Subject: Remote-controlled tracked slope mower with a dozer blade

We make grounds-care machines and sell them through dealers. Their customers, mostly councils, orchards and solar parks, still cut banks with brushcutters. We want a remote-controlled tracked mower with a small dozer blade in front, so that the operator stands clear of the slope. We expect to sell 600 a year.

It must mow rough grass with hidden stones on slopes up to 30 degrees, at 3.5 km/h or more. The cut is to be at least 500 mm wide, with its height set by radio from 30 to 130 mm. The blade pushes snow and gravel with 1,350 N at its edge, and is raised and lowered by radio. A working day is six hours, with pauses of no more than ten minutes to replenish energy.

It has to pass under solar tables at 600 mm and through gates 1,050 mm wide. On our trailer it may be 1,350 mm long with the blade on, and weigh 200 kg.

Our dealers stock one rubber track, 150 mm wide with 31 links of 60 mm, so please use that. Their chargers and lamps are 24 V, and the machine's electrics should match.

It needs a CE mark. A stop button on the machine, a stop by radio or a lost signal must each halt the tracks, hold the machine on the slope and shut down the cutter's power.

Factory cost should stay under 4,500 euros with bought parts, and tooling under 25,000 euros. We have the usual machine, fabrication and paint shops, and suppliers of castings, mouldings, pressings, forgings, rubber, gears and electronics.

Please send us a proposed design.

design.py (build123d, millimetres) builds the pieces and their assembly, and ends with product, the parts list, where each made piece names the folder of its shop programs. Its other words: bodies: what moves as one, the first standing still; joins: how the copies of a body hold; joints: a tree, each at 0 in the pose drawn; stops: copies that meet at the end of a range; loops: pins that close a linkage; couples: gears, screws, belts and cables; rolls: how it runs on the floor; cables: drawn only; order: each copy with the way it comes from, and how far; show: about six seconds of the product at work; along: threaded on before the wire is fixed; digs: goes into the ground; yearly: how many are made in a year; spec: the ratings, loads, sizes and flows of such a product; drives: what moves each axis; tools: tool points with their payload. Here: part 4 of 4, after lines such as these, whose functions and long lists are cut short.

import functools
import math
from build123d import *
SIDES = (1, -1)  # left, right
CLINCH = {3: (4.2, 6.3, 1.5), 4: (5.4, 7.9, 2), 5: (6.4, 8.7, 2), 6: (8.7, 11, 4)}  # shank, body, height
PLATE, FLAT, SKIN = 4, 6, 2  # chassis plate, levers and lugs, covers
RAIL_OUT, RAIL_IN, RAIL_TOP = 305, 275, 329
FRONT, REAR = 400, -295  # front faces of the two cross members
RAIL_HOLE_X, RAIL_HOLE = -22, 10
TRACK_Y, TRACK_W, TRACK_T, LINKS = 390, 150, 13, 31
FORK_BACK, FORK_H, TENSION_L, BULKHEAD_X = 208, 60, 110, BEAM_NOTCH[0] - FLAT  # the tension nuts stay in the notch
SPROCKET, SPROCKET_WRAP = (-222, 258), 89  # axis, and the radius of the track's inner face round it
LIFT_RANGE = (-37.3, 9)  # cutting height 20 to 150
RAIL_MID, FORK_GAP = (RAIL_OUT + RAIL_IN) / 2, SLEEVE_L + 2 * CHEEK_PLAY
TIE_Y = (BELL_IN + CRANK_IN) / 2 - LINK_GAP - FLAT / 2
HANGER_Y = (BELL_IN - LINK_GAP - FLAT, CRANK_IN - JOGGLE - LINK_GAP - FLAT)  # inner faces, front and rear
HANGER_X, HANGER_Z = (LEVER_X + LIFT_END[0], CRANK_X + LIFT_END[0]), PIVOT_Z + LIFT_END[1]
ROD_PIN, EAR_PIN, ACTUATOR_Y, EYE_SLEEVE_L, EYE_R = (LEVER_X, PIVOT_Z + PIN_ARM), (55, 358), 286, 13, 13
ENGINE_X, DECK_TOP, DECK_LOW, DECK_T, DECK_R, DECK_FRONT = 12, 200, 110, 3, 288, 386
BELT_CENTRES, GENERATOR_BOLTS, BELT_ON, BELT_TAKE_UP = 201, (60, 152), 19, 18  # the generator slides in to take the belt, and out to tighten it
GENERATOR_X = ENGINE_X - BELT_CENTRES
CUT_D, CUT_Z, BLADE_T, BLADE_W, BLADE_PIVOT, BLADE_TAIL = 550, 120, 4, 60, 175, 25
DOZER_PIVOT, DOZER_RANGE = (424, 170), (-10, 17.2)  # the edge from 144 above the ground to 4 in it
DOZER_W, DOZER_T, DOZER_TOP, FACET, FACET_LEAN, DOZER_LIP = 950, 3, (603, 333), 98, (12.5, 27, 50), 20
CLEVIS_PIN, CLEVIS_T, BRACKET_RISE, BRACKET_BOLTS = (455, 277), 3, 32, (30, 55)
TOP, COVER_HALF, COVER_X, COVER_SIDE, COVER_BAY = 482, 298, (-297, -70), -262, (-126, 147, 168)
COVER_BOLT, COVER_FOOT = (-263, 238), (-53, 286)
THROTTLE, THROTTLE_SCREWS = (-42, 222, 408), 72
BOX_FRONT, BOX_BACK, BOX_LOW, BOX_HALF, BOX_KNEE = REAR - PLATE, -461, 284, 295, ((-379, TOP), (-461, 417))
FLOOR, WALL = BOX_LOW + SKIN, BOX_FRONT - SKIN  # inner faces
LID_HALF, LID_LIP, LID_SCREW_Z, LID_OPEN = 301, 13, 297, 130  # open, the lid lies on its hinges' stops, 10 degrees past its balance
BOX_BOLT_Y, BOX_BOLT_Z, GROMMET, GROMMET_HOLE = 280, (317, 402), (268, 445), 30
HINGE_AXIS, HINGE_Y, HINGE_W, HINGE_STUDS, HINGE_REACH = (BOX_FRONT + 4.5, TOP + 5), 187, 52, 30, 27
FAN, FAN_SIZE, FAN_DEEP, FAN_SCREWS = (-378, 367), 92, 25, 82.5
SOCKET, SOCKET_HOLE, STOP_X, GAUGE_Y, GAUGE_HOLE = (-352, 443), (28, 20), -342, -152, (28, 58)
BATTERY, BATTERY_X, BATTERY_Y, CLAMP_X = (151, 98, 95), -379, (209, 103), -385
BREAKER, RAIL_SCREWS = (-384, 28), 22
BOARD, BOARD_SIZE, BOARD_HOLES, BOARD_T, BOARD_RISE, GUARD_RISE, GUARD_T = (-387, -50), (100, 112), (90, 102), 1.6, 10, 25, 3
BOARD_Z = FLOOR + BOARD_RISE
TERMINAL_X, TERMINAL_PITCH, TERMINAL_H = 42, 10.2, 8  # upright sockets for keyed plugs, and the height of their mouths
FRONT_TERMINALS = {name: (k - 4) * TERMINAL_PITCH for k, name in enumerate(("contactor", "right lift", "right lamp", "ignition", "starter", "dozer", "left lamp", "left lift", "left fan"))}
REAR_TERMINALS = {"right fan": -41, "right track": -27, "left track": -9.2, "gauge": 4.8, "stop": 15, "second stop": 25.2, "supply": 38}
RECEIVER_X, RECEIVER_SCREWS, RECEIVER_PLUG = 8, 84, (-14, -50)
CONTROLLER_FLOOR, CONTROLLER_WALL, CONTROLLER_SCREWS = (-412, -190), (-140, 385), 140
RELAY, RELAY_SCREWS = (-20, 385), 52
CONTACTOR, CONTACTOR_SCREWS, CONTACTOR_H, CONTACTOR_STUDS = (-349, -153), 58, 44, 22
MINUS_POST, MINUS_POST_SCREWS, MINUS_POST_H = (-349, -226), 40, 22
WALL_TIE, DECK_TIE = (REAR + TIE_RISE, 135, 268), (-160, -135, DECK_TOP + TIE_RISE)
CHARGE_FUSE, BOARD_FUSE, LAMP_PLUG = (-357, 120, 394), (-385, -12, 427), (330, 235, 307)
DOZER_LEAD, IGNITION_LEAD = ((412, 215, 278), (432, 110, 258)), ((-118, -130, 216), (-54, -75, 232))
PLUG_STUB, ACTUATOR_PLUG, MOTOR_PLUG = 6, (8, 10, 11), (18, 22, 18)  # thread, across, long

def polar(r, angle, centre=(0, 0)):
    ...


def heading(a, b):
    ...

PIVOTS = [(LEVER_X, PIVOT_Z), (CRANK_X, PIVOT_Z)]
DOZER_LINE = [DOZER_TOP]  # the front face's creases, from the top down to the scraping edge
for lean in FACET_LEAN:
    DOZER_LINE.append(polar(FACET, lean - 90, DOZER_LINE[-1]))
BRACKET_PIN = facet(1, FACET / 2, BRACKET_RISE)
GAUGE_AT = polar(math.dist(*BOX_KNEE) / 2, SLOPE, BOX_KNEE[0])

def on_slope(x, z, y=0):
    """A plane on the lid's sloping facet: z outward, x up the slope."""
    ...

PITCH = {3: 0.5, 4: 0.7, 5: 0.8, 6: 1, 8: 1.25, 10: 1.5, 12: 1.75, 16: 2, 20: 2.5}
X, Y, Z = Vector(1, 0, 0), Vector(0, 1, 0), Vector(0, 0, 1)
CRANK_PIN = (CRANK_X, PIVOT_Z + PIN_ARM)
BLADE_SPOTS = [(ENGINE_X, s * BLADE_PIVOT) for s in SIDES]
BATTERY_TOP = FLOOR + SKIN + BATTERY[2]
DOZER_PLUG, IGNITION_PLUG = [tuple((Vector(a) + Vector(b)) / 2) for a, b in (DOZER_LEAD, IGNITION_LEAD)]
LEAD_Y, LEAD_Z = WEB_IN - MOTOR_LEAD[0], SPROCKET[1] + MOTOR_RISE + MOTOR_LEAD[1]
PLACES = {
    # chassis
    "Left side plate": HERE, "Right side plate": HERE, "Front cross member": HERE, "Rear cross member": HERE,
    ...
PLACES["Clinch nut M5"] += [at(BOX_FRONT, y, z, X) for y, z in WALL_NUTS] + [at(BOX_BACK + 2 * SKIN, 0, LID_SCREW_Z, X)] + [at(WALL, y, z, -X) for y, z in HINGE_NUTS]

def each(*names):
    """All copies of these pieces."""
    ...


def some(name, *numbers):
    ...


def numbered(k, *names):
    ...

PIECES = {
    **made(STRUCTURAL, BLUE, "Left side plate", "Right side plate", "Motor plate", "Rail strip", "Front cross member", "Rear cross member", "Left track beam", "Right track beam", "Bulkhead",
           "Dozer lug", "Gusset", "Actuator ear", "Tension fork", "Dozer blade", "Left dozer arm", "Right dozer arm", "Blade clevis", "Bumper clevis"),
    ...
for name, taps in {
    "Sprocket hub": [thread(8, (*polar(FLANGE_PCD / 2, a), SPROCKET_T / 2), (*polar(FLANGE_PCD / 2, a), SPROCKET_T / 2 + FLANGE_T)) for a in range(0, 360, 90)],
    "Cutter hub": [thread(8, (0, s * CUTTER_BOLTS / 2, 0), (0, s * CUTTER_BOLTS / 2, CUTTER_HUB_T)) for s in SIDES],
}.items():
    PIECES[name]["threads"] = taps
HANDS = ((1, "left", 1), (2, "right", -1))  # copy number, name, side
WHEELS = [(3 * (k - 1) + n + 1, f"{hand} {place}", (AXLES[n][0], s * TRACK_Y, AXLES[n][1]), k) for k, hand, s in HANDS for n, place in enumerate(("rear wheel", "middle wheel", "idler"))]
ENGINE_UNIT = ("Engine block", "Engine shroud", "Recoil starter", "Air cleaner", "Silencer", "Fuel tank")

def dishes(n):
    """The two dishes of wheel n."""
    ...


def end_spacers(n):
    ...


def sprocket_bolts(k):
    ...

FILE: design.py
BODIES = {
    "frame": each("Left side plate", "Right side plate"),
    **{f"{hand} sprocket": numbered(k, "Output shaft", "Sprocket key", "Sprocket hub", "Sprocket", "Sprocket washer", "Castle nut", "Split pin") + sprocket_bolts(k) for k, hand, _ in HANDS},
    **{name: [f"Wheel hub-{n}", *dishes(n), *some("Bearing outer ring", 2 * n - 1, 2 * n), *some("Circlip", 2 * n - 1, 2 * n)] for n, name, _, _ in WHEELS},
    "lever": each("Cross tube", "Lever plate", "Bell crank", "Lever pin", "Lever pin nut") + [c for k in (1, 2) for c in numbered(k, "Pivot sleeve", "Pivot bolt", "Pivot nut", "Pin sleeve", "Link bush")],
    **{f"{hand} crank": [f"{hand.title()} rear crank-1"] + numbered(k + 2, "Pivot nut", "Link bush") + numbered(k, "Crank sleeve", "Crank bolt", "Tie bolt", "Tie nut") for k, hand, _ in HANDS},
    **{f"{hand} tie rod": [f"Tie rod-{k}"] for k, hand, _ in HANDS},
    **{f"{hand} actuator": numbered(k, "Lift actuator", "Lift actuator tube", "Actuator plug") for k, hand, _ in HANDS},
    **{f"{hand} rod": [f"Lift actuator rod-{k}"] for k, hand, _ in HANDS},
    "deck": each("Deck top", "Deck wall", "Hanger", "Hanger bolt", "Hanger nut", "Skirt bar", "Skirt", "Skirt strip", "Skirt screw", "Strip nut", "Skirt bolt", "Skirt nut", *ENGINE_UNIT,
                 "Generator", "Engine bolt", "Generator bolt", "Belt", "Belt lug", "Belt screw", "Belt guard", "Belt guard stud", "Belt guard nut", "Ignition plug")
    + some("Link bush", 5, 6, 7, 8) + numbered(3, "Cable tie", "Eye screw", "Eye screw nut"),
    "cutter": each("Crankshaft", "Crank key", "Cutter hub", "Blade bar", "Bar bolt", "Blade bolt", "Blade nut") + numbered(1, "Pulley", "Shaft bolt"),
    **{f"{hand} blade": [f"Blade-{k}"] for k, hand, _ in HANDS},
    "generator rotor": each("Generator shaft", "Generator key", "Shaft washer") + numbered(2, "Pulley", "Shaft bolt"),
    "dozer": each("Dozer blade", "Left dozer arm", "Right dozer arm", "Dozer bolt", "Dozer nut", "Blade clevis", "Clevis bolt", "Clevis nut", "Arm bolt", "Arm nut")
    + some("Link bush", 9, 10) + numbered(2, "Dozer pin", "Dozer pin nut") + ["Pin sleeve-4"],
    "dozer actuator": each("Dozer actuator", "Dozer actuator tube") + ["Actuator plug-3"], "dozer rod": each("Dozer actuator rod"),
    "lid": each("Lid", "Hinge lid leaf", "Hinge nut", "Stop button body", "Stop button nut", "Stop button contacts", "Battery gauge"),
    "lid screw": each("Lid screw"), "stop button": each("Stop button head"), "throttle": each("Throttle lever"),
}


def hinge(name, on, moves, xz, y=0, **more):
    """A hinge across the machine."""
    return {"name": name, "type": "hinge", "on": on, "moves": moves, "at": [xz[0], y, xz[1]], "axis": [0, 1, 0], **more}


def rod(name, on, moves, start, end, y, pivot, swing):
    """An actuator's slide, whose travel swings its pin about the pivot through these angles."""
    dx, dz = polar(1, heading(start, end))
    travel = [round(math.dist(start, polar(math.dist(pivot, end), heading(pivot, end) - angle, pivot)) - math.dist(start, end), 1) for angle in swing]
    return {"name": name, "type": "slide", "on": on, "moves": moves, "at": [end[0], y, end[1]], "axis": [dx, 0, dz], "range": travel}


def pin(a, b, xz, y):
    return {"between": [a, b], "at": [xz[0], y, xz[1]], "axis": [0, 1, 0]}


JOINTS = [
    *[hinge(f"{hand} track", "frame", f"{hand} sprocket", SPROCKET, s * TRACK_Y) for _, hand, s in HANDS],
    *[hinge(name, "frame", name, (x, z), y) for _, name, (x, y, z), _ in WHEELS],
    hinge("lever", "frame", "lever", PIVOTS[0]),
    hinge("deck swing", "lever", "deck", (HANGER_X[0], HANGER_Z)),
    *[joint for _, hand, s in HANDS for joint in (
        hinge(f"{hand} crank", "frame", f"{hand} crank", PIVOTS[1], s * RAIL_MID),
        hinge(f"{hand} tie", "lever", f"{hand} tie rod", ROD_PIN, s * TIE_Y),
        hinge(f"{hand} actuator", "frame", f"{hand} actuator", EAR_PIN, s * ACTUATOR_Y),
        rod(f"{hand} lift", f"{hand} actuator", f"{hand} rod", EAR_PIN, ROD_PIN, s * ACTUATOR_Y, PIVOTS[0], LIFT_RANGE))],
    {"name": "cutter", "type": "hinge", "on": "deck", "moves": "cutter", "at": [ENGINE_X, 0, DECK_TOP], "axis": [0, 0, -1]},
    *[{"name": f"{hand} blade", "type": "hinge", "on": "cutter", "moves": f"{hand} blade", "at": [*spot, CUT_Z + BLADE_T / 2], "axis": [0, 0, 1], "holds_by": "load"}
      for (_, hand, _), spot in zip(HANDS, BLADE_SPOTS)],
    {"name": "generator", "type": "hinge", "on": "deck", "moves": "generator rotor", "at": [GENERATOR_X, 0, DECK_TOP], "axis": [0, 0, -1]},
    hinge("dozer", "frame", "dozer", DOZER_PIVOT),
    hinge("dozer actuator", "frame", "dozer actuator", CLEVIS_PIN),
    rod("dozer lift", "dozer actuator", "dozer rod", CLEVIS_PIN, BRACKET_PIN, 0, DOZER_PIVOT, DOZER_RANGE),
    {"name": "lid screw", "type": "screw", "on": "frame", "moves": "lid screw", "at": [BOX_BACK, 0, LID_SCREW_Z], "axis": [-1, 0, 0], "pitch": PITCH[5], "range": [0, 5400], "comes_out": True},
    hinge("lid", "frame", "lid", HINGE_AXIS, range=[0, LID_OPEN], after={"lid screw": 5400}, holds_by="hand"),
    {"name": "stop", "type": "slide", "on": "lid", "moves": "stop button", "at": [STOP_X, 0, TOP + 39], "axis": [0, 0, -1], "range": [0, 5]},
    hinge("throttle", "frame", "throttle", THROTTLE[::2], THROTTLE[1], range=[-28, 25], holds_by=["Throttle body-1", "Throttle lever-1"]),
]
LOOPS = [
    *[closure for _, hand, s in HANDS for closure in (
        pin(f"{hand} tie rod", f"{hand} crank", CRANK_PIN, s * TIE_Y),
        pin(f"{hand} crank", "deck", (HANGER_X[1], HANGER_Z), s * (HANGER_Y[1] + FLAT)),
        pin(f"{hand} rod", "lever", ROD_PIN, s * ACTUATOR_Y))],
    pin("dozer rod", "dozer", BRACKET_PIN, 0),
]
COUPLES = [
    *[{"follows": name, "drive": f"{name.split()[0]} track", "between": [dishes(n)[0], f"Sprocket-{k}"], "belt": f"Track-{k}"} for n, name, _, k in WHEELS],
    {"follows": "generator", "drive": "cutter", "between": ["Pulley-2", "Pulley-1"], "belt": "Belt-1"},
]
DRIVES = [
    *[{"joint": f"{hand} track", "by": numbered(k, "Gearbox", "Output shaft"), "rated": 51, "peak": 120, "speed": 720, "brake": True} for k, hand, _ in HANDS],
    *[{"joint": f"{hand} lift", "by": numbered(k, "Lift actuator tube", "Lift actuator rod"), "rated": 1500, "peak": 1500, "speed": 6, "brake": True} for k, hand, _ in HANDS],
    {"joint": "dozer lift", "by": each("Dozer actuator tube", "Dozer actuator rod"), "rated": 3000, "peak": 3000, "speed": 4, "brake": True},
    {"joint": "cutter", "by": each("Engine block", "Crankshaft"), "rated": 13, "peak": 14, "speed": 18000},
]


def joined(kind, one, *others):
    return [[one, other, kind] for other in others]


JOINS = [
    *[join for k, hand, _ in HANDS for plate, beam in [(f"{hand.title()} side plate-1", f"{hand.title()} track beam-1")] for join in (
        *joined("weld", plate, beam, *each("Front cross member", "Rear cross member"), *numbered(k, "Rail strip", "Motor plate", "Dozer lug"), *some("Actuator ear", 2 * k - 1, 2 * k),
                *some("Gusset", 3 * k - 2, 3 * k - 1), f"Cover nut-{k + 2}", *some("Pivot boss", k, k + 2)),
        *joined("weld", "Rear cross member-1", *numbered(k, "Motor plate", "Cover nut")), *joined("weld", "Front cross member-1", f"Rail strip-{k}"), *joined("weld", f"Dozer lug-{k}", f"Gusset-{3 * k}"),
        *joined("weld", beam, f"Bulkhead-{k}", *some("Gusset", 3 * k - 2, 3 * k - 1, 3 * k)),
        *joined("weld", f"Rail strip-{k}", f"Rail floor-{k}"),
        *joined("press", f"Pivot boss-{k}", *some("Pivot bush", 2 * k - 1, 2 * k)), *joined("press", f"Pivot boss-{k + 2}", *some("Pivot bush", 2 * k + 3, 2 * k + 4)),
        *joined("press", plate, *some("Pivot bush", 2 * k - 1, 2 * k + 3)), *joined("press", f"Rail strip-{k}", *some("Pivot bush", 2 * k, 2 * k + 4)))],
    *[join for n, *_ in WHEELS for join in joined("weld", f"Wheel hub-{n}", *dishes(n)) + joined("press", f"Wheel hub-{n}", *some("Bearing outer ring", 2 * n - 1, 2 * n))
      + joined("snap", f"Wheel hub-{n}", *some("Circlip", 2 * n - 1, 2 * n))],
    *joined("weld", "Cross tube-1", *each("Lever plate", "Bell crank")),
    *joined("weld", "Deck top-1", *each("Deck wall", "Hanger", "Belt lug")), *joined("press", "Deck top-1", *each("Belt guard stud")),
    *joined("weld", "Box tray-1", *each("Left box end", "Right box end", "Battery seat")),
    *joined("glue", "Box tray-1", *some("Battery pad", 1, 2, 3, 4)), *joined("glue", "Battery seat-1", *some("Battery pad", 5, 6)), *joined("glue", "Battery-2", *each("Battery spacer")),
    *joined("press", "Box tray-1", *each(*[f"Clinch nut M{m}" for m in CLINCH])), *joined("snap", "Box tray-1", *each("Grommet")),
    *[[f"{hand.title()} side plate-1", f"Rail grommet-{k}", "snap"] for k, hand, _ in HANDS],
    *joined("snap", "Left box end-1", "Charging socket-1"), *joined("snap", "Lid-1", "Battery gauge-1"), *joined("snap", "Breaker rail-1", "Breaker-1"),
]


# ---------------------------------------------------------------- order of assembly
def put(copies, way, travel):
    return {"put": copies, "from": [round(c, 4) + 0 for c in way], "travel": travel}


def fit(copies, travel):
    """Each copy comes along its own axis: one step for each direction."""
    ways = {}
    for copy in copies:
        name, k = copy.rsplit("-", 1)
        ways.setdefault(tuple(round(c, 4) + 0 for c in PLACES[name][int(k) - 1].z_axis.direction), []).append(copy)
    return [put(same, way, travel) for way, same in ways.items()]


def bolted(bolts, nuts, travel, lead=25):
    return fit(bolts, travel) + fit(nuts, lead)


def inboard(copies, s):
    """From above, past the cross tube, and outward onto their pins."""
    return {"put": copies, "path": [[0, -s * 25, 0], [-40, 0, 0], [0, 0, 200]]}


def group(name, first, steps, way, travel):
    return [{"group": name, "steps": [{"put": first}, *steps]}, put([f"@{name}"], way, travel)]

def wheel_steps(n, name, k):
    ends = (2 * n - 1, 2 * n)
    steps = [*fit(dishes(n), 50), put(numbered(ends[0], "Bearing outer ring", "Bearing inner ring"), Y, 30), put([f"Bearing spacer-{n}"], -Y, 100),
             put(numbered(ends[1], "Bearing outer ring", "Bearing inner ring"), -Y, 30), *fit(some("Circlip", *ends), 15), *fit(end_spacers(n), 15)]
    if n % 3 == 0:
        nuts = [put([copy], -X, TENSION_L) for copy in numbered(k, "Fork nut", "Tension lock nut", "Tension nut")]
        steps += group(f"{name} fork", [f"Tension fork-{k}"], [*fit([f"Tension screw-{k}"], TENSION_L + 10), *nuts], -X, 130)
    return group(name, [f"Wheel hub-{n}"], steps, X if n % 3 == 0 else -Z, 280 if n % 3 == 0 else 200) + bolted([f"Axle bolt-{n}"], [f"Axle nut-{n}"], 170, 45)


ORDER = [
    # chassis
    {"put": each("Left side plate")}, put(each("Rear cross member", "Front cross member"), -Y, 40), put(each("Right side plate"), -Y, 60),
    *fit(each("Pivot boss"), 30), *fit(each("Cover nut"), 15), put(each("Rail strip"), -Z, 80), put(each("Rail floor"), -Z, 30), *[put([f"Motor plate-{k}"], Y * -s, 60) for k, _, s in HANDS],
    put(each("Left track beam", "Right track beam"), -Z, 60), put(each("Bulkhead"), -Z, 100), put(each("Actuator ear"), Z, 30),
    *[step for k, _, s in HANDS for step in (put([f"Dozer lug-{k}"], X, 350), put(some("Gusset", 3 * k - 2, 3 * k - 1, 3 * k), Z, 60))],
    *fit(each("Pivot bush"), 15), *fit(each("Pivot sleeve", "Crank sleeve"), 45),
    *group("box", each("Box tray"), [
        put(each("Left box end"), Y, 20), put(each("Right box end"), -Y, 20), put(each("Battery seat"), Z, 30), *fit(each(*[f"Clinch nut M{m}" for m in CLINCH]), 10),
        *fit(each("Charging socket"), 35)], -X, 60),
    *bolted(each("Box bolt"), each("Box nut"), 20), *fit(each("Grommet", "Rail grommet"), 20), *[put([f"Fan-{k}"], Y * -s, 30) for k, _, s in HANDS], *bolted(each("Fan screw"), each("Fan nut"), 45),
    # running gear
    *[step for n, name, _, k in WHEELS for step in wheel_steps(n, name, k)],
    *[step for k, hand, s in HANDS for step in (
        put(numbered(k, "Gearbox", "Drive motor", "Motor brake", "Output shaft"), Y * -s, 150), put([f"Sprocket key-{k}"], X, 15),
        *fit(some("Gearbox bolt", *range(4 * k - 3, 4 * k + 1)), 30),
        *group(f"{hand} sprocket", [f"Sprocket hub-{k}"], [put([f"Sprocket-{k}"], Y * -s, 30), *fit(sprocket_bolts(k), 30)], Y * s, 100))],
    *fit(each("Sprocket washer"), 35), *fit(each("Castle nut"), 30), put(each("Split pin"), -X, 40),
    put(some("Cable tie", 1, 2), X, 20), *bolted(some("Eye screw", 1, 2), some("Eye screw nut", 1, 2), 20),
    # lever, lamps and bumper
    *group("lever", each("Cross tube"), [put([copy], Y * s, 80) for k, _, s in HANDS for copy in numbered(k, "Bell crank", "Lever plate")], Z, 220),
    *bolted(each("Pivot bolt"), some("Pivot nut", 1, 2), 80, 45),
    put(each("Lamp", "Lamp lens"), Z, 100), *fit(each("Lamp bolt"), 25), put(each("Lamp hood"), Z, 100), *fit(each("Hood bolt"), 30), *fit(each("Cross member nut"), 25), put(each("Lamp plug"), -Z, 200),
    *group("bumper", each("Bumper"), [put(each("Bumper sleeve"), -X, 30)], X, 120), put(each("Bumper clevis"), X, 40), *bolted(each("Bumper bolt"), each("Bumper nut"), 50),
    # deck and its linkage
    *group("deck", each("Deck top"), [
        put(each("Belt guard stud"), Z, 20), put(each("Deck wall"), -Z, 40), put(each("Hanger", "Belt lug"), Z, 30), put(each(*ENGINE_UNIT, "Crankshaft"), Z, 90),
        {"put": each("Generator", "Generator shaft"), "path": [[2 - BELT_TAKE_UP, 0, 0], [0, 0, 250]]},
        *fit(each("Engine bolt"), 30), put(each("Crank key", "Generator key"), X, 15), put(each("Pulley"), -Z, 80), put(each("Shaft washer"), -Z, 30), *fit(["Shaft bolt-2"], 40),
        {"put": each("Belt"), "in_place": "wound"},  # laid on with the generator slid in
        *fit(each("Belt screw"), 50), *fit(each("Generator bolt"), 30), put(each("Belt guard"), -Z, 60), *fit(each("Belt guard nut"), 15), put(each("Cutter hub"), -Z, 60),
        *group("cutter", each("Blade bar"), [put(each("Blade"), -Z, 20), *bolted(each("Blade bolt"), each("Blade nut"), 35)], -Z, 60), *fit(each("Bar bolt") + ["Shaft bolt-1"], 40),
        *group("skirt", each("Skirt bar"), [put(each("Skirt"), -X, 40), put(each("Skirt strip"), -X, 40), *bolted(each("Skirt screw"), each("Strip nut"), 25)], -Z, 110),
        put(each("Ignition plug"), -Y, 250), put(["Cable tie-3"], Z, 20), *bolted(["Eye screw-3"], ["Eye screw nut-3"], 20), *bolted(each("Skirt bolt"), each("Skirt nut"), 25),
        put(each("Left rear crank", "Right rear crank"), Z, 60), *fit(some("Link bush", 7, 8), 15), *bolted(some("Hanger bolt", 3, 4), some("Hanger nut", 3, 4), 35)], -Z, 450),
    *bolted(each("Crank bolt"), some("Pivot nut", 3, 4), 80, 40), *fit(some("Link bush", 5, 6), 12), *fit(some("Hanger bolt", 1, 2), 40),
    *[{"put": [f"Hanger nut-{k}"], "path": [[0, s * 15, 0], [0, 0, -150]]} for k, _, s in HANDS], *fit(each("Tie bolt"), 35),
    *[step for k, hand, s in HANDS for step in (
        {"group": f"{hand} actuator", "steps": [{"put": numbered(k, "Lift actuator", "Lift actuator tube", "Lift actuator rod")}, *fit(numbered(k, "Eye sleeve", "Pin sleeve"), 40)]},
        {"put": [f"@{hand} actuator"], "turn": {"at": [ROD_PIN[0], 0, ROD_PIN[1]], "axis": [0, 1, 0], "angle": 15}, "path": [[-50, 0, 15], [0, 0, 150]]},
        *bolted([f"Eye bolt-{k}"], [f"Eye nut-{k}"], 45), inboard([f"Tie rod-{k}"], s), inboard(some("Link bush", k, k + 2), s),
        *fit([f"Lever pin-{k}"], 75), inboard(numbered(k, "Lever pin nut", "Tie nut"), s))],
    {"put": each("Track"), "in_place": "wound"},  # endless, and levered on from the side with the idler slid back
    # electrics, lid and cover
    put(each("Contactor", "Minus post"), Z, 30), *fit(some("Unit screw", 3, 4, 5, 6), 20), *fit(each("Motor controller", "Starter relay"), 30), *fit(some("Unit screw", 1, 2, 7, 8, 9, 10), 20),
    put(each("Breaker rail"), Z, 30), *fit(each("Rail screw"), 20), put(each("Breaker"), Z, 30), *fit(each("Board standoff"), 20), put(each("Control board"), Z, 30), *fit(each("Guard standoff"), 20),
    *group("guard", each("Board guard"), [put(each("Receiver"), Z, 20), *bolted(each("Receiver screw"), each("Receiver nut"), 20)], -X, 140), *fit(each("Guard screw"), 20),
    put(each("Battery pad"), Z, 30), {"group": "battery", "steps": [{"put": ["Battery-2"]}, *fit(each("Battery spacer"), 10)]},
    *[{"put": [battery], "path": [[0, 0, 25], [-200, 0, 0]]} for battery in ("@battery", "Battery-1")], put(each("Battery clamp"), Z, 30), *fit(each("Clamp bolt"), 120),
    put(each("Charge fuse", "Board fuse"), Z, 120), *fit(each("Motor plug") + some("Actuator plug", 1, 2), 10),
    *group("lid", each("Lid"), [
        put(each("Hinge lid leaf", "Hinge wall leaf"), Z, 50), *fit(each("Hinge nut"), 15), put(each("Stop button body", "Stop button head"), Z, 25), *fit(each("Stop button nut"), 20),
        put(each("Stop button contacts"), -Z, 20), *fit(each("Battery gauge"), 25)], Z, 220),
    *fit(each("Hinge screw", "Lid screw"), 20),
    *group("cover", each("Motor cover"), [put(each("Throttle body", "Throttle lever"), X, 30), *bolted(each("Throttle screw"), each("Throttle nut"), 20)], Z, 200), *fit(each("Cover bolt"), 20),
    # dozer
    *group("dozer", each("Dozer blade"), [
        put(each("Left dozer arm", "Right dozer arm"), -X, 40), put(each("Blade clevis"), -X, 40), *bolted(each("Dozer bolt", "Clevis bolt"), each("Dozer nut", "Clevis nut"), 35)], X, 120),
    *fit(some("Link bush", 9, 10), 15), *bolted(each("Arm bolt"), each("Arm nut"), 30),
    *group("dozer actuator", each("Dozer actuator", "Dozer actuator tube", "Dozer actuator rod"), fit(some("Pin sleeve", 3, 4), 40), -Z, 150),
    *bolted(each("Dozer pin"), each("Dozer pin nut"), 65), *fit(["Actuator plug-3"], 10), put(each("Dozer plug"), X, 40),
]


# ---------------------------------------------------------------- cables
def cable(d, finish, *corners):
    """A cable along straight runs, with a bend of three diameters and more at each corner; a corner is (x, y, z) on the frame, or (x, y, z, body)."""
    spots = [(Vector(c[:3]), c[3] if len(c) > 3 else "frame") for c in corners]
    ways = [(b[0] - a[0]).normalized() for a, b in zip(spots, spots[1:])]
    through = [(*spots[0], ways[0])]
    for (spot, body), come, go in zip(spots[1:], ways, ways[1:]):
        back = 3.1 * d * math.tan(math.radians(come.get_angle(go) / 2))
        through += [(spot - come * back, body, come), (spot + go * back, body, go)]
    through.append((*spots[-1], ways[-1]))
    return {"d": d, "finish": finish, "through": [[body, [round(c, 1) for c in spot], [round(c, 3) for c in way]] for spot, body, way in through]}


def beside(step, *corners):
    """The same run, shifted by step along each axis, for a lead that lies beside another."""
    return [(*(c + step for c in corner[:3]), *corner[3:]) for corner in corners]


def down_to_tie(s):
    """Behind the motor, down the rear wall and outward through its tie."""
    x, _, z = WALL_TIE
    return [(x, s * 95, 446), (x, s * 95, z), (x, s * 184, z)]


def terminal(name, z=BOARD_Z + BOARD_T + TERMINAL_H):
    """The mouth of one of the board's sockets, or the point above it at that height."""
    way, y = (1, FRONT_TERMINALS[name]) if name in FRONT_TERMINALS else (-1, REAR_TERMINALS[name])
    return BOARD[0] + way * TERMINAL_X, BOARD[1] + y, z


def to_grommet(s, dy, dz, back, front):
    """Two points on a line through the left or right grommet, off its middle by dy outward and dz."""
    return [(x, s * (GROMMET[0] + dy), GROMMET[1] + dz) for x in (back, front)]


def riser(name, s, z):
    """Up from a front plug to that height, and along above the batteries or the contactor."""
    return [terminal(name), terminal(name, z), (BOARD[0] + TERMINAL_X, s * 205, z)]


def into_rail(s, y, z):
    """Over the gearbox, down its front and into the rail."""
    return [(-258, s * y, 456), (-152, s * y, 456), (-152, s * y, z)]


RED, DARK, ORANGE = "#c8281e rubber", "black rubber", "#f07818 rubber"
POST_X, POST_Z = BATTERY_X + BATTERY[0] / 2 - 26, BATTERY_TOP + 8
POSTS = [y + s * 35 for y in BATTERY_Y for s in SIDES]
BATTERY_PLUS, BATTERY_MINUS = (POST_X, POSTS[3], POST_Z), (POST_X, POSTS[0], POST_Z)
CHARGE_POLE, LOAD_POLE, BREAKER_IN, BREAKER_OUT, ENTRY_Z = BREAKER[1] + 9, BREAKER[1] - 9, BREAKER[0] + 41, BREAKER[0] - 41, FLOOR + 26
LIVE_STUD, STARTER_STUD = [(WALL - 24, RELAY[0] + s * 10, RELAY[1] + 34) for s in SIDES]
CONTACTOR_IN, CONTACTOR_OUT = [(CONTACTOR[0], CONTACTOR[1] + s * CONTACTOR_STUDS / 2, FLOOR + CONTACTOR_H + 14) for s in SIDES]
MINUS_STUD = (*MINUS_POST, FLOOR + MINUS_POST_H + 14)
FLOOR_TOP, WALL_FACE = FLOOR + 38, WALL - 38
LIFT_GLAND, DOZER_GLAND = [(PLACES["Actuator plug"][k] * Pos(0, 0, ACTUATOR_PLUG[2])).position for k in (0, 2)]
GENERATOR_LOOP = [*down_to_tie(1), (-160, 178, 285), (-152, 105, 304), (GENERATOR_X, 85, 304, "deck"), (GENERATOR_X, 40, 304, "deck")]
ENGINE_LOOP = [*down_to_tie(-1), (-195, -178, 310), (-205, -92, 300), (-205, *DECK_TIE[1:], "deck")]
GAUGE_BACK = on_slope(*GAUGE_AT, GAUGE_Y).from_local_coords((0, 0, -12))

# Supply: two 12 V 12 Ah batteries in series. Both poles of the 100 A breaker lie in their plus: one takes the 28 V 70 A generator, the other feeds all loads (16 mm2).
#   Opening it leaves the loads with neither source, and the engine stops; closed, the batteries always take the generator's and the braking motors' current.
# The charging socket lies on the batteries' side, behind a 15 A fuse at their plus (2 x 1.5 mm2).
# 24 V, 80 A peak each: the two motor controllers, by the contactor and back by the minus post (16 mm2).
#   Each feeds its motor's phases, Hall sensors and brake by one orange cable (3 x 6 + 7 x 0.25 mm2), and shuts the brake at zero speed.
# 24 V, 60 A for seconds: the starter, by the starter relay (16 mm2), and back by the earth strap from the engine to the generator's minus.
# 24 V, behind a 10 A fuse at the starter relay's live stud: the control board (1.5 mm2). Its relays feed the lift actuators (1.5 A each), the dozer actuator (2.4 A), the lamps (0.75 A each)
#   and the coils of starter relay (1 A) and contactor (0.5 A); the fans (0.13 A each, left in, right out) and the gauge hang on it directly (0.75 mm2).
# 5 V, 0.2 A from the board's regulator: the processor and the receiver. Each controller gets enable, speed, direction and ground from the board.
# Stop circuit: the button's two contacts, each on its own lead, and the watchdog relay lie in series ahead of the contactor's coil, both enables and the other relays.
#   The button, a stop by radio, a lost signal or a hung processor each cut the drives' power: the brakes close, the actuators stand, and the ignition relay drops and earths the magneto.
# Small leads have two cores or more in one sheath, and end between their terminals; the plugs in the board's sockets aren't drawn
CABLES = [
    # batteries, breaker and contactor
    cable(7, DARK, (POST_X, POSTS[1], POST_Z), (POST_X, POSTS[2], POST_Z)),
    *[cable(7, RED, BATTERY_PLUS, (-318, pole, z), (-318, pole, ENTRY_Z), (BREAKER_IN, pole, ENTRY_Z)) for pole, z in ((CHARGE_POLE, POST_Z), (LOAD_POLE, POST_Z + 14))],
    cable(7, RED, (BREAKER_OUT, LOAD_POLE, ENTRY_Z), (-449, LOAD_POLE, ENTRY_Z), (-449, LOAD_POLE, 385), (-400, 25, 430), (-322, 25, 430), LIVE_STUD),
    cable(7, RED, LIVE_STUD, (-308, -40, 432), (-308, -142, 432), (-357, -142, 428), (-355, -142, 370), CONTACTOR_IN),
    cable(7, RED, CONTACTOR_OUT, (-390, -164, 350), (-390, -164, FLOOR_TOP)),
    cable(7, RED, CONTACTOR_OUT, (-372, -170, 360), (-372, -172, 402), (WALL_FACE, -172, 402)),
    cable(7, DARK, BATTERY_MINUS, (-306, 215, 398), (-306, 50, 398), (-306, 16, 335), (-306, -195, 335), MINUS_STUD),
    cable(7, DARK, MINUS_STUD, (-362, -214, 352), (-400, -196, 352), (-400, -196, FLOOR_TOP)),
    cable(7, DARK, MINUS_STUD, (-364, -238, 384), (-364, -192, 388), (WALL_FACE, -192, 388)),
    cable(4, RED, LIVE_STUD, (-338, *BOARD_FUSE[1:]), BOARD_FUSE), cable(4, RED, BOARD_FUSE, terminal("supply", BOARD_FUSE[2]), terminal("supply")),
    cable(4, DARK, terminal("supply"), (-428, -21, 340), (-414, -32, 362), (-414, -226, 340), MINUS_STUD),
    cable(4, RED, (SOCKET[0], BOX_HALF - 20, SOCKET[1]), (-357, 240, 428), (CHARGE_FUSE[0], 170, CHARGE_FUSE[2]), CHARGE_FUSE),
    cable(4, RED, CHARGE_FUSE, (CHARGE_FUSE[0], 72, CHARGE_FUSE[2]), BATTERY_PLUS),
    cable(4, DARK, (SOCKET[0], BOX_HALF - 20, SOCKET[1] - 5), (-354, 250, 412), BATTERY_MINUS),
    cable(4, DARK, terminal("contactor"), terminal("contactor", 334), (-333, -122, 334), (-336, -137, 315)),
    # track motors
    cable(11, ORANGE, (-322, -100, CONTROLLER_WALL[1] + 35), (-322, -100, 457), (-322, 50, 457), (-339, 130, 452), *to_grommet(1, 0, 6, -339, -280), (SPROCKET[0], GROMMET[0], LEAD_Z),
          (SPROCKET[0], LEAD_Y + MOTOR_PLUG[2], LEAD_Z)),
    cable(11, ORANGE, (-388, -243, FLOOR_TOP), (-388, -250, 410), *to_grommet(-1, 0, 6, -350, -280), (SPROCKET[0], -GROMMET[0], LEAD_Z), (SPROCKET[0], -LEAD_Y - MOTOR_PLUG[2], LEAD_Z)),
    cable(4, DARK, terminal("right track"), terminal("right track", 342), (-432, -140, 342), (-432, -140, FLOOR_TOP)),
    cable(4, DARK, terminal("left track"), terminal("left track", 372), (-358, -76, 372), (WALL_FACE, -76, 372)),
    # engine and generator
    cable(7, RED, (BREAKER_OUT, CHARGE_POLE, ENTRY_Z), (-449, CHARGE_POLE, ENTRY_Z), (-449, CHARGE_POLE, 400), (-385, 110, 436), (-336, 190, 440), *to_grommet(1, -7.5, -1, -336, -266),
          *beside(2.5, (-278, 205, 448), *GENERATOR_LOOP)),
    cable(7, DARK, BATTERY_MINUS, (-364, 236, 398), *to_grommet(1, -4.2, -6.2, -352, -270), *beside(-2.5, (-278, 205, 448), *GENERATOR_LOOP)),
    cable(7, DARK, (GENERATOR_X, -38, 304, "deck"), (GENERATOR_X, -76, 304, "deck"), (-120, -72, 250, "deck"), (ENGINE_X - 87, -50, 228, "deck")),
    cable(8, RED, STARTER_STUD, (-335, -70, 440), *to_grommet(-1, -5.5, -4.5, -333, -267), (-276, -200, 446), *beside(-1.3, *ENGINE_LOOP, (-70, *DECK_TIE[1:], "deck")),
          (-25, -180, 235, "deck"), (ENGINE_X + 22, -180, 245, "deck"), (ENGINE_X + 22, -132, 245, "deck")),
    cable(3, DARK, *riser("ignition", -1, 416), *to_grommet(-1, 0.3, -9.8, -316, -280), (-282, -220, 432), *beside(2.8, *ENGINE_LOOP), (*IGNITION_LEAD[0], "deck"), (*IGNITION_PLUG, "deck")),
    cable(3, DARK, (*IGNITION_PLUG, "deck"), (*IGNITION_LEAD[1], "deck")),
    cable(4, DARK, terminal("starter"), terminal("starter", 345), (-323, -30, 348), (-323, -30, RELAY[1] - 19)),
    cable(5, DARK, (THROTTLE[0] - 4, THROTTLE[1] + 9, THROTTLE[2] - 34), (THROTTLE[0] - 4, THROTTLE[1] + 9, 335), (-20, 215, 285), (140, 235, 270), (140, 178, 258),
          (ENGINE_X + 45, 178, 255, "deck"), (ENGINE_X + 45, 128, 255, "deck")),  # the throttle's Bowden cable; the engine's own lever isn't drawn
    # actuators and lamps
    *[cable(5, DARK, *riser(f"{hand} lift", s, 405), *to_grommet(s, 8.5, -1, -324, -288), *into_rail(s, 289, 305), (RAIL_HOLE_X, s * COVER_FOOT[1], 305), (RAIL_HOLE_X, s * COVER_FOOT[1], 375),
            (20, s * ACTUATOR_Y, LIFT_GLAND.Z, f"{hand} actuator"), (LIFT_GLAND.X, s * ACTUATOR_Y, LIFT_GLAND.Z, f"{hand} actuator")) for _, hand, s in HANDS],
    *[lead for _, hand, s in HANDS for x, y, z in [(LAMP_PLUG[0], s * LAMP_PLUG[1], LAMP_PLUG[2])] for lead in (
        cable(5, DARK, *riser(f"{hand} lamp", s, 411), *to_grommet(s, 5, -6.5, -320, -288), *into_rail(s, 283, 284), (335, s * 285, 284), (352, s * 278, 262), (x, y, 262), (x, y, z)),
        cable(5, DARK, (x, y, z), (x, y, RAIL_TOP + 14)))],
    cable(5, DARK, *riser("dozer", 1, 417), *to_grommet(1, 0.2, -9.2, -319, -288), (-258, 277, 456), (-159, 277, 456), (-159, 291, 284), (350, 295, 284), (385, 285, 270), DOZER_LEAD[0], DOZER_PLUG),
    cable(5, DARK, DOZER_PLUG, DOZER_LEAD[1], (440, 45, 290), (442, 30, 342), (452, 0, 338, "dozer actuator"), (*DOZER_GLAND, "dozer actuator")),
    # fans and lid
    cable(3, DARK, *riser("left fan", 1, 400), (-345, 252, 424), (FAN[0], BOX_HALF - 12, 426), (FAN[0], BOX_HALF - 12, FAN[1] + FAN_SIZE / 2)),
    cable(3, DARK, terminal("right fan"), terminal("right fan", 334), (-450, -120, 334), (-450, 12 - BOX_HALF, FAN[1]), (FAN[0] - FAN_SIZE / 2, 12 - BOX_HALF, FAN[1])),
    *[cable(4, DARK, terminal(name), terminal(name, 385 + step), *beside(step, (-410, -110, 390), (-368, -110, 438), (-352, -60, 450, "lid")), (STOP_X + step, -19, 445 + step, "lid"))
      for name, step in (("stop", -2), ("second stop", 2))],
    cable(4, DARK, terminal("gauge"), terminal("gauge", 378), (-425, -130, 372), (-402, -232, 376), (-368, -215, 425), (-396, GAUGE_Y, 420, "lid"), (*GAUGE_BACK, "lid")),
    cable(3, DARK, (BOARD[0] + RECEIVER_PLUG[0], BOARD[1] + RECEIVER_PLUG[1], BOARD_Z + BOARD_T + 8), (BOARD[0] + RECEIVER_PLUG[0], BOARD[1] + RECEIVER_PLUG[1], 314), (-401, -116, 318), (-401, -116, 342),
          (-396, BOARD[1] - RECEIVER_SCREWS / 2 + 6, 342)),
    # the receiver's aerial leaves the steel box, and lies in the open slot behind the cover
    cable(2, DARK, (BOARD[0] + RECEIVER_X + 26, -75, 345), (-345, -75.5, 348), (-352, -75.5, 423), (-346, -200, 423), *to_grommet(-1, 8.7, 5.2, -326, -284), (-286, -294, 440), (REAR + 1, -296, 370)),
]

product = {
    "name": "Remote-controlled tracked slope mower with dozer blade",
    "yearly": 600,
    "pieces": PIECES,
    "bodies": BODIES,
    "joins": JOINS,
    "joints": JOINTS,
    "loops": LOOPS,
    "stops": [{"joint": "lid", "at": LID_OPEN, "between": ["Hinge lid leaf-1", "Hinge wall leaf-1"]}],
    "couples": COUPLES,
    "drives": DRIVES,
    "cables": CABLES,
    "rolls": {"along": [1, 0, 0], "wheels": [[name, dishes(n)[0]] for n, name, _, _ in WHEELS if "middle" in name], "driven_by": "left middle wheel"},
    "digs": ["Dozer blade-1"],
    "order": ORDER,
    "show": [
        {"move": {"left lift": -32, "cutter": 720}, "seconds": 1.5},
        {"move": {"left track": 360, "right track": 360, "cutter": 2880}, "seconds": 2, "steady": True},
        {"move": {"left lift": 9, "dozer lift": 26, "cutter": 3600}, "seconds": 1.2},
        {"move": {"left track": 540, "right track": 540}, "seconds": 1},
        {"move": {"dozer lift": -17}, "seconds": 0.8},
    ],
    "tools": [{"on": "Dozer blade-1", "at": [DOZER_LINE[-1][0], 0, DOZER_LINE[-1][1]], "payload_kg": 0}],
    "spec": {
        "grams": 165000, "size": [1208, DOZER_W, 521], "volts": 24, "watts": 1700,
        "loads": [{"on": "Dozer blade-1", "newtons": 1350, "way": [-1, 0, 0], "at": [DOZER_LINE[-1][0], 0, DOZER_LINE[-1][1]]},  # all that the tracks grip
                  *[{"joint": f"{hand} track", "newton_metres": 120} for _, hand, _ in HANDS], {"joint": "cutter", "newton_metres": 14}],
        "work": [{"drive": "left lift", "by": "motor", "out": "lever", "travel": 46, "newtons": 12000, "rated": 1500},
                 {"drive": "dozer lift", "by": "motor", "out": "dozer", "travel": 27, "newtons": 1350 * 174, "rated": 3000}],  # that push on the lowered edge, 174 below the pivot
    },
}
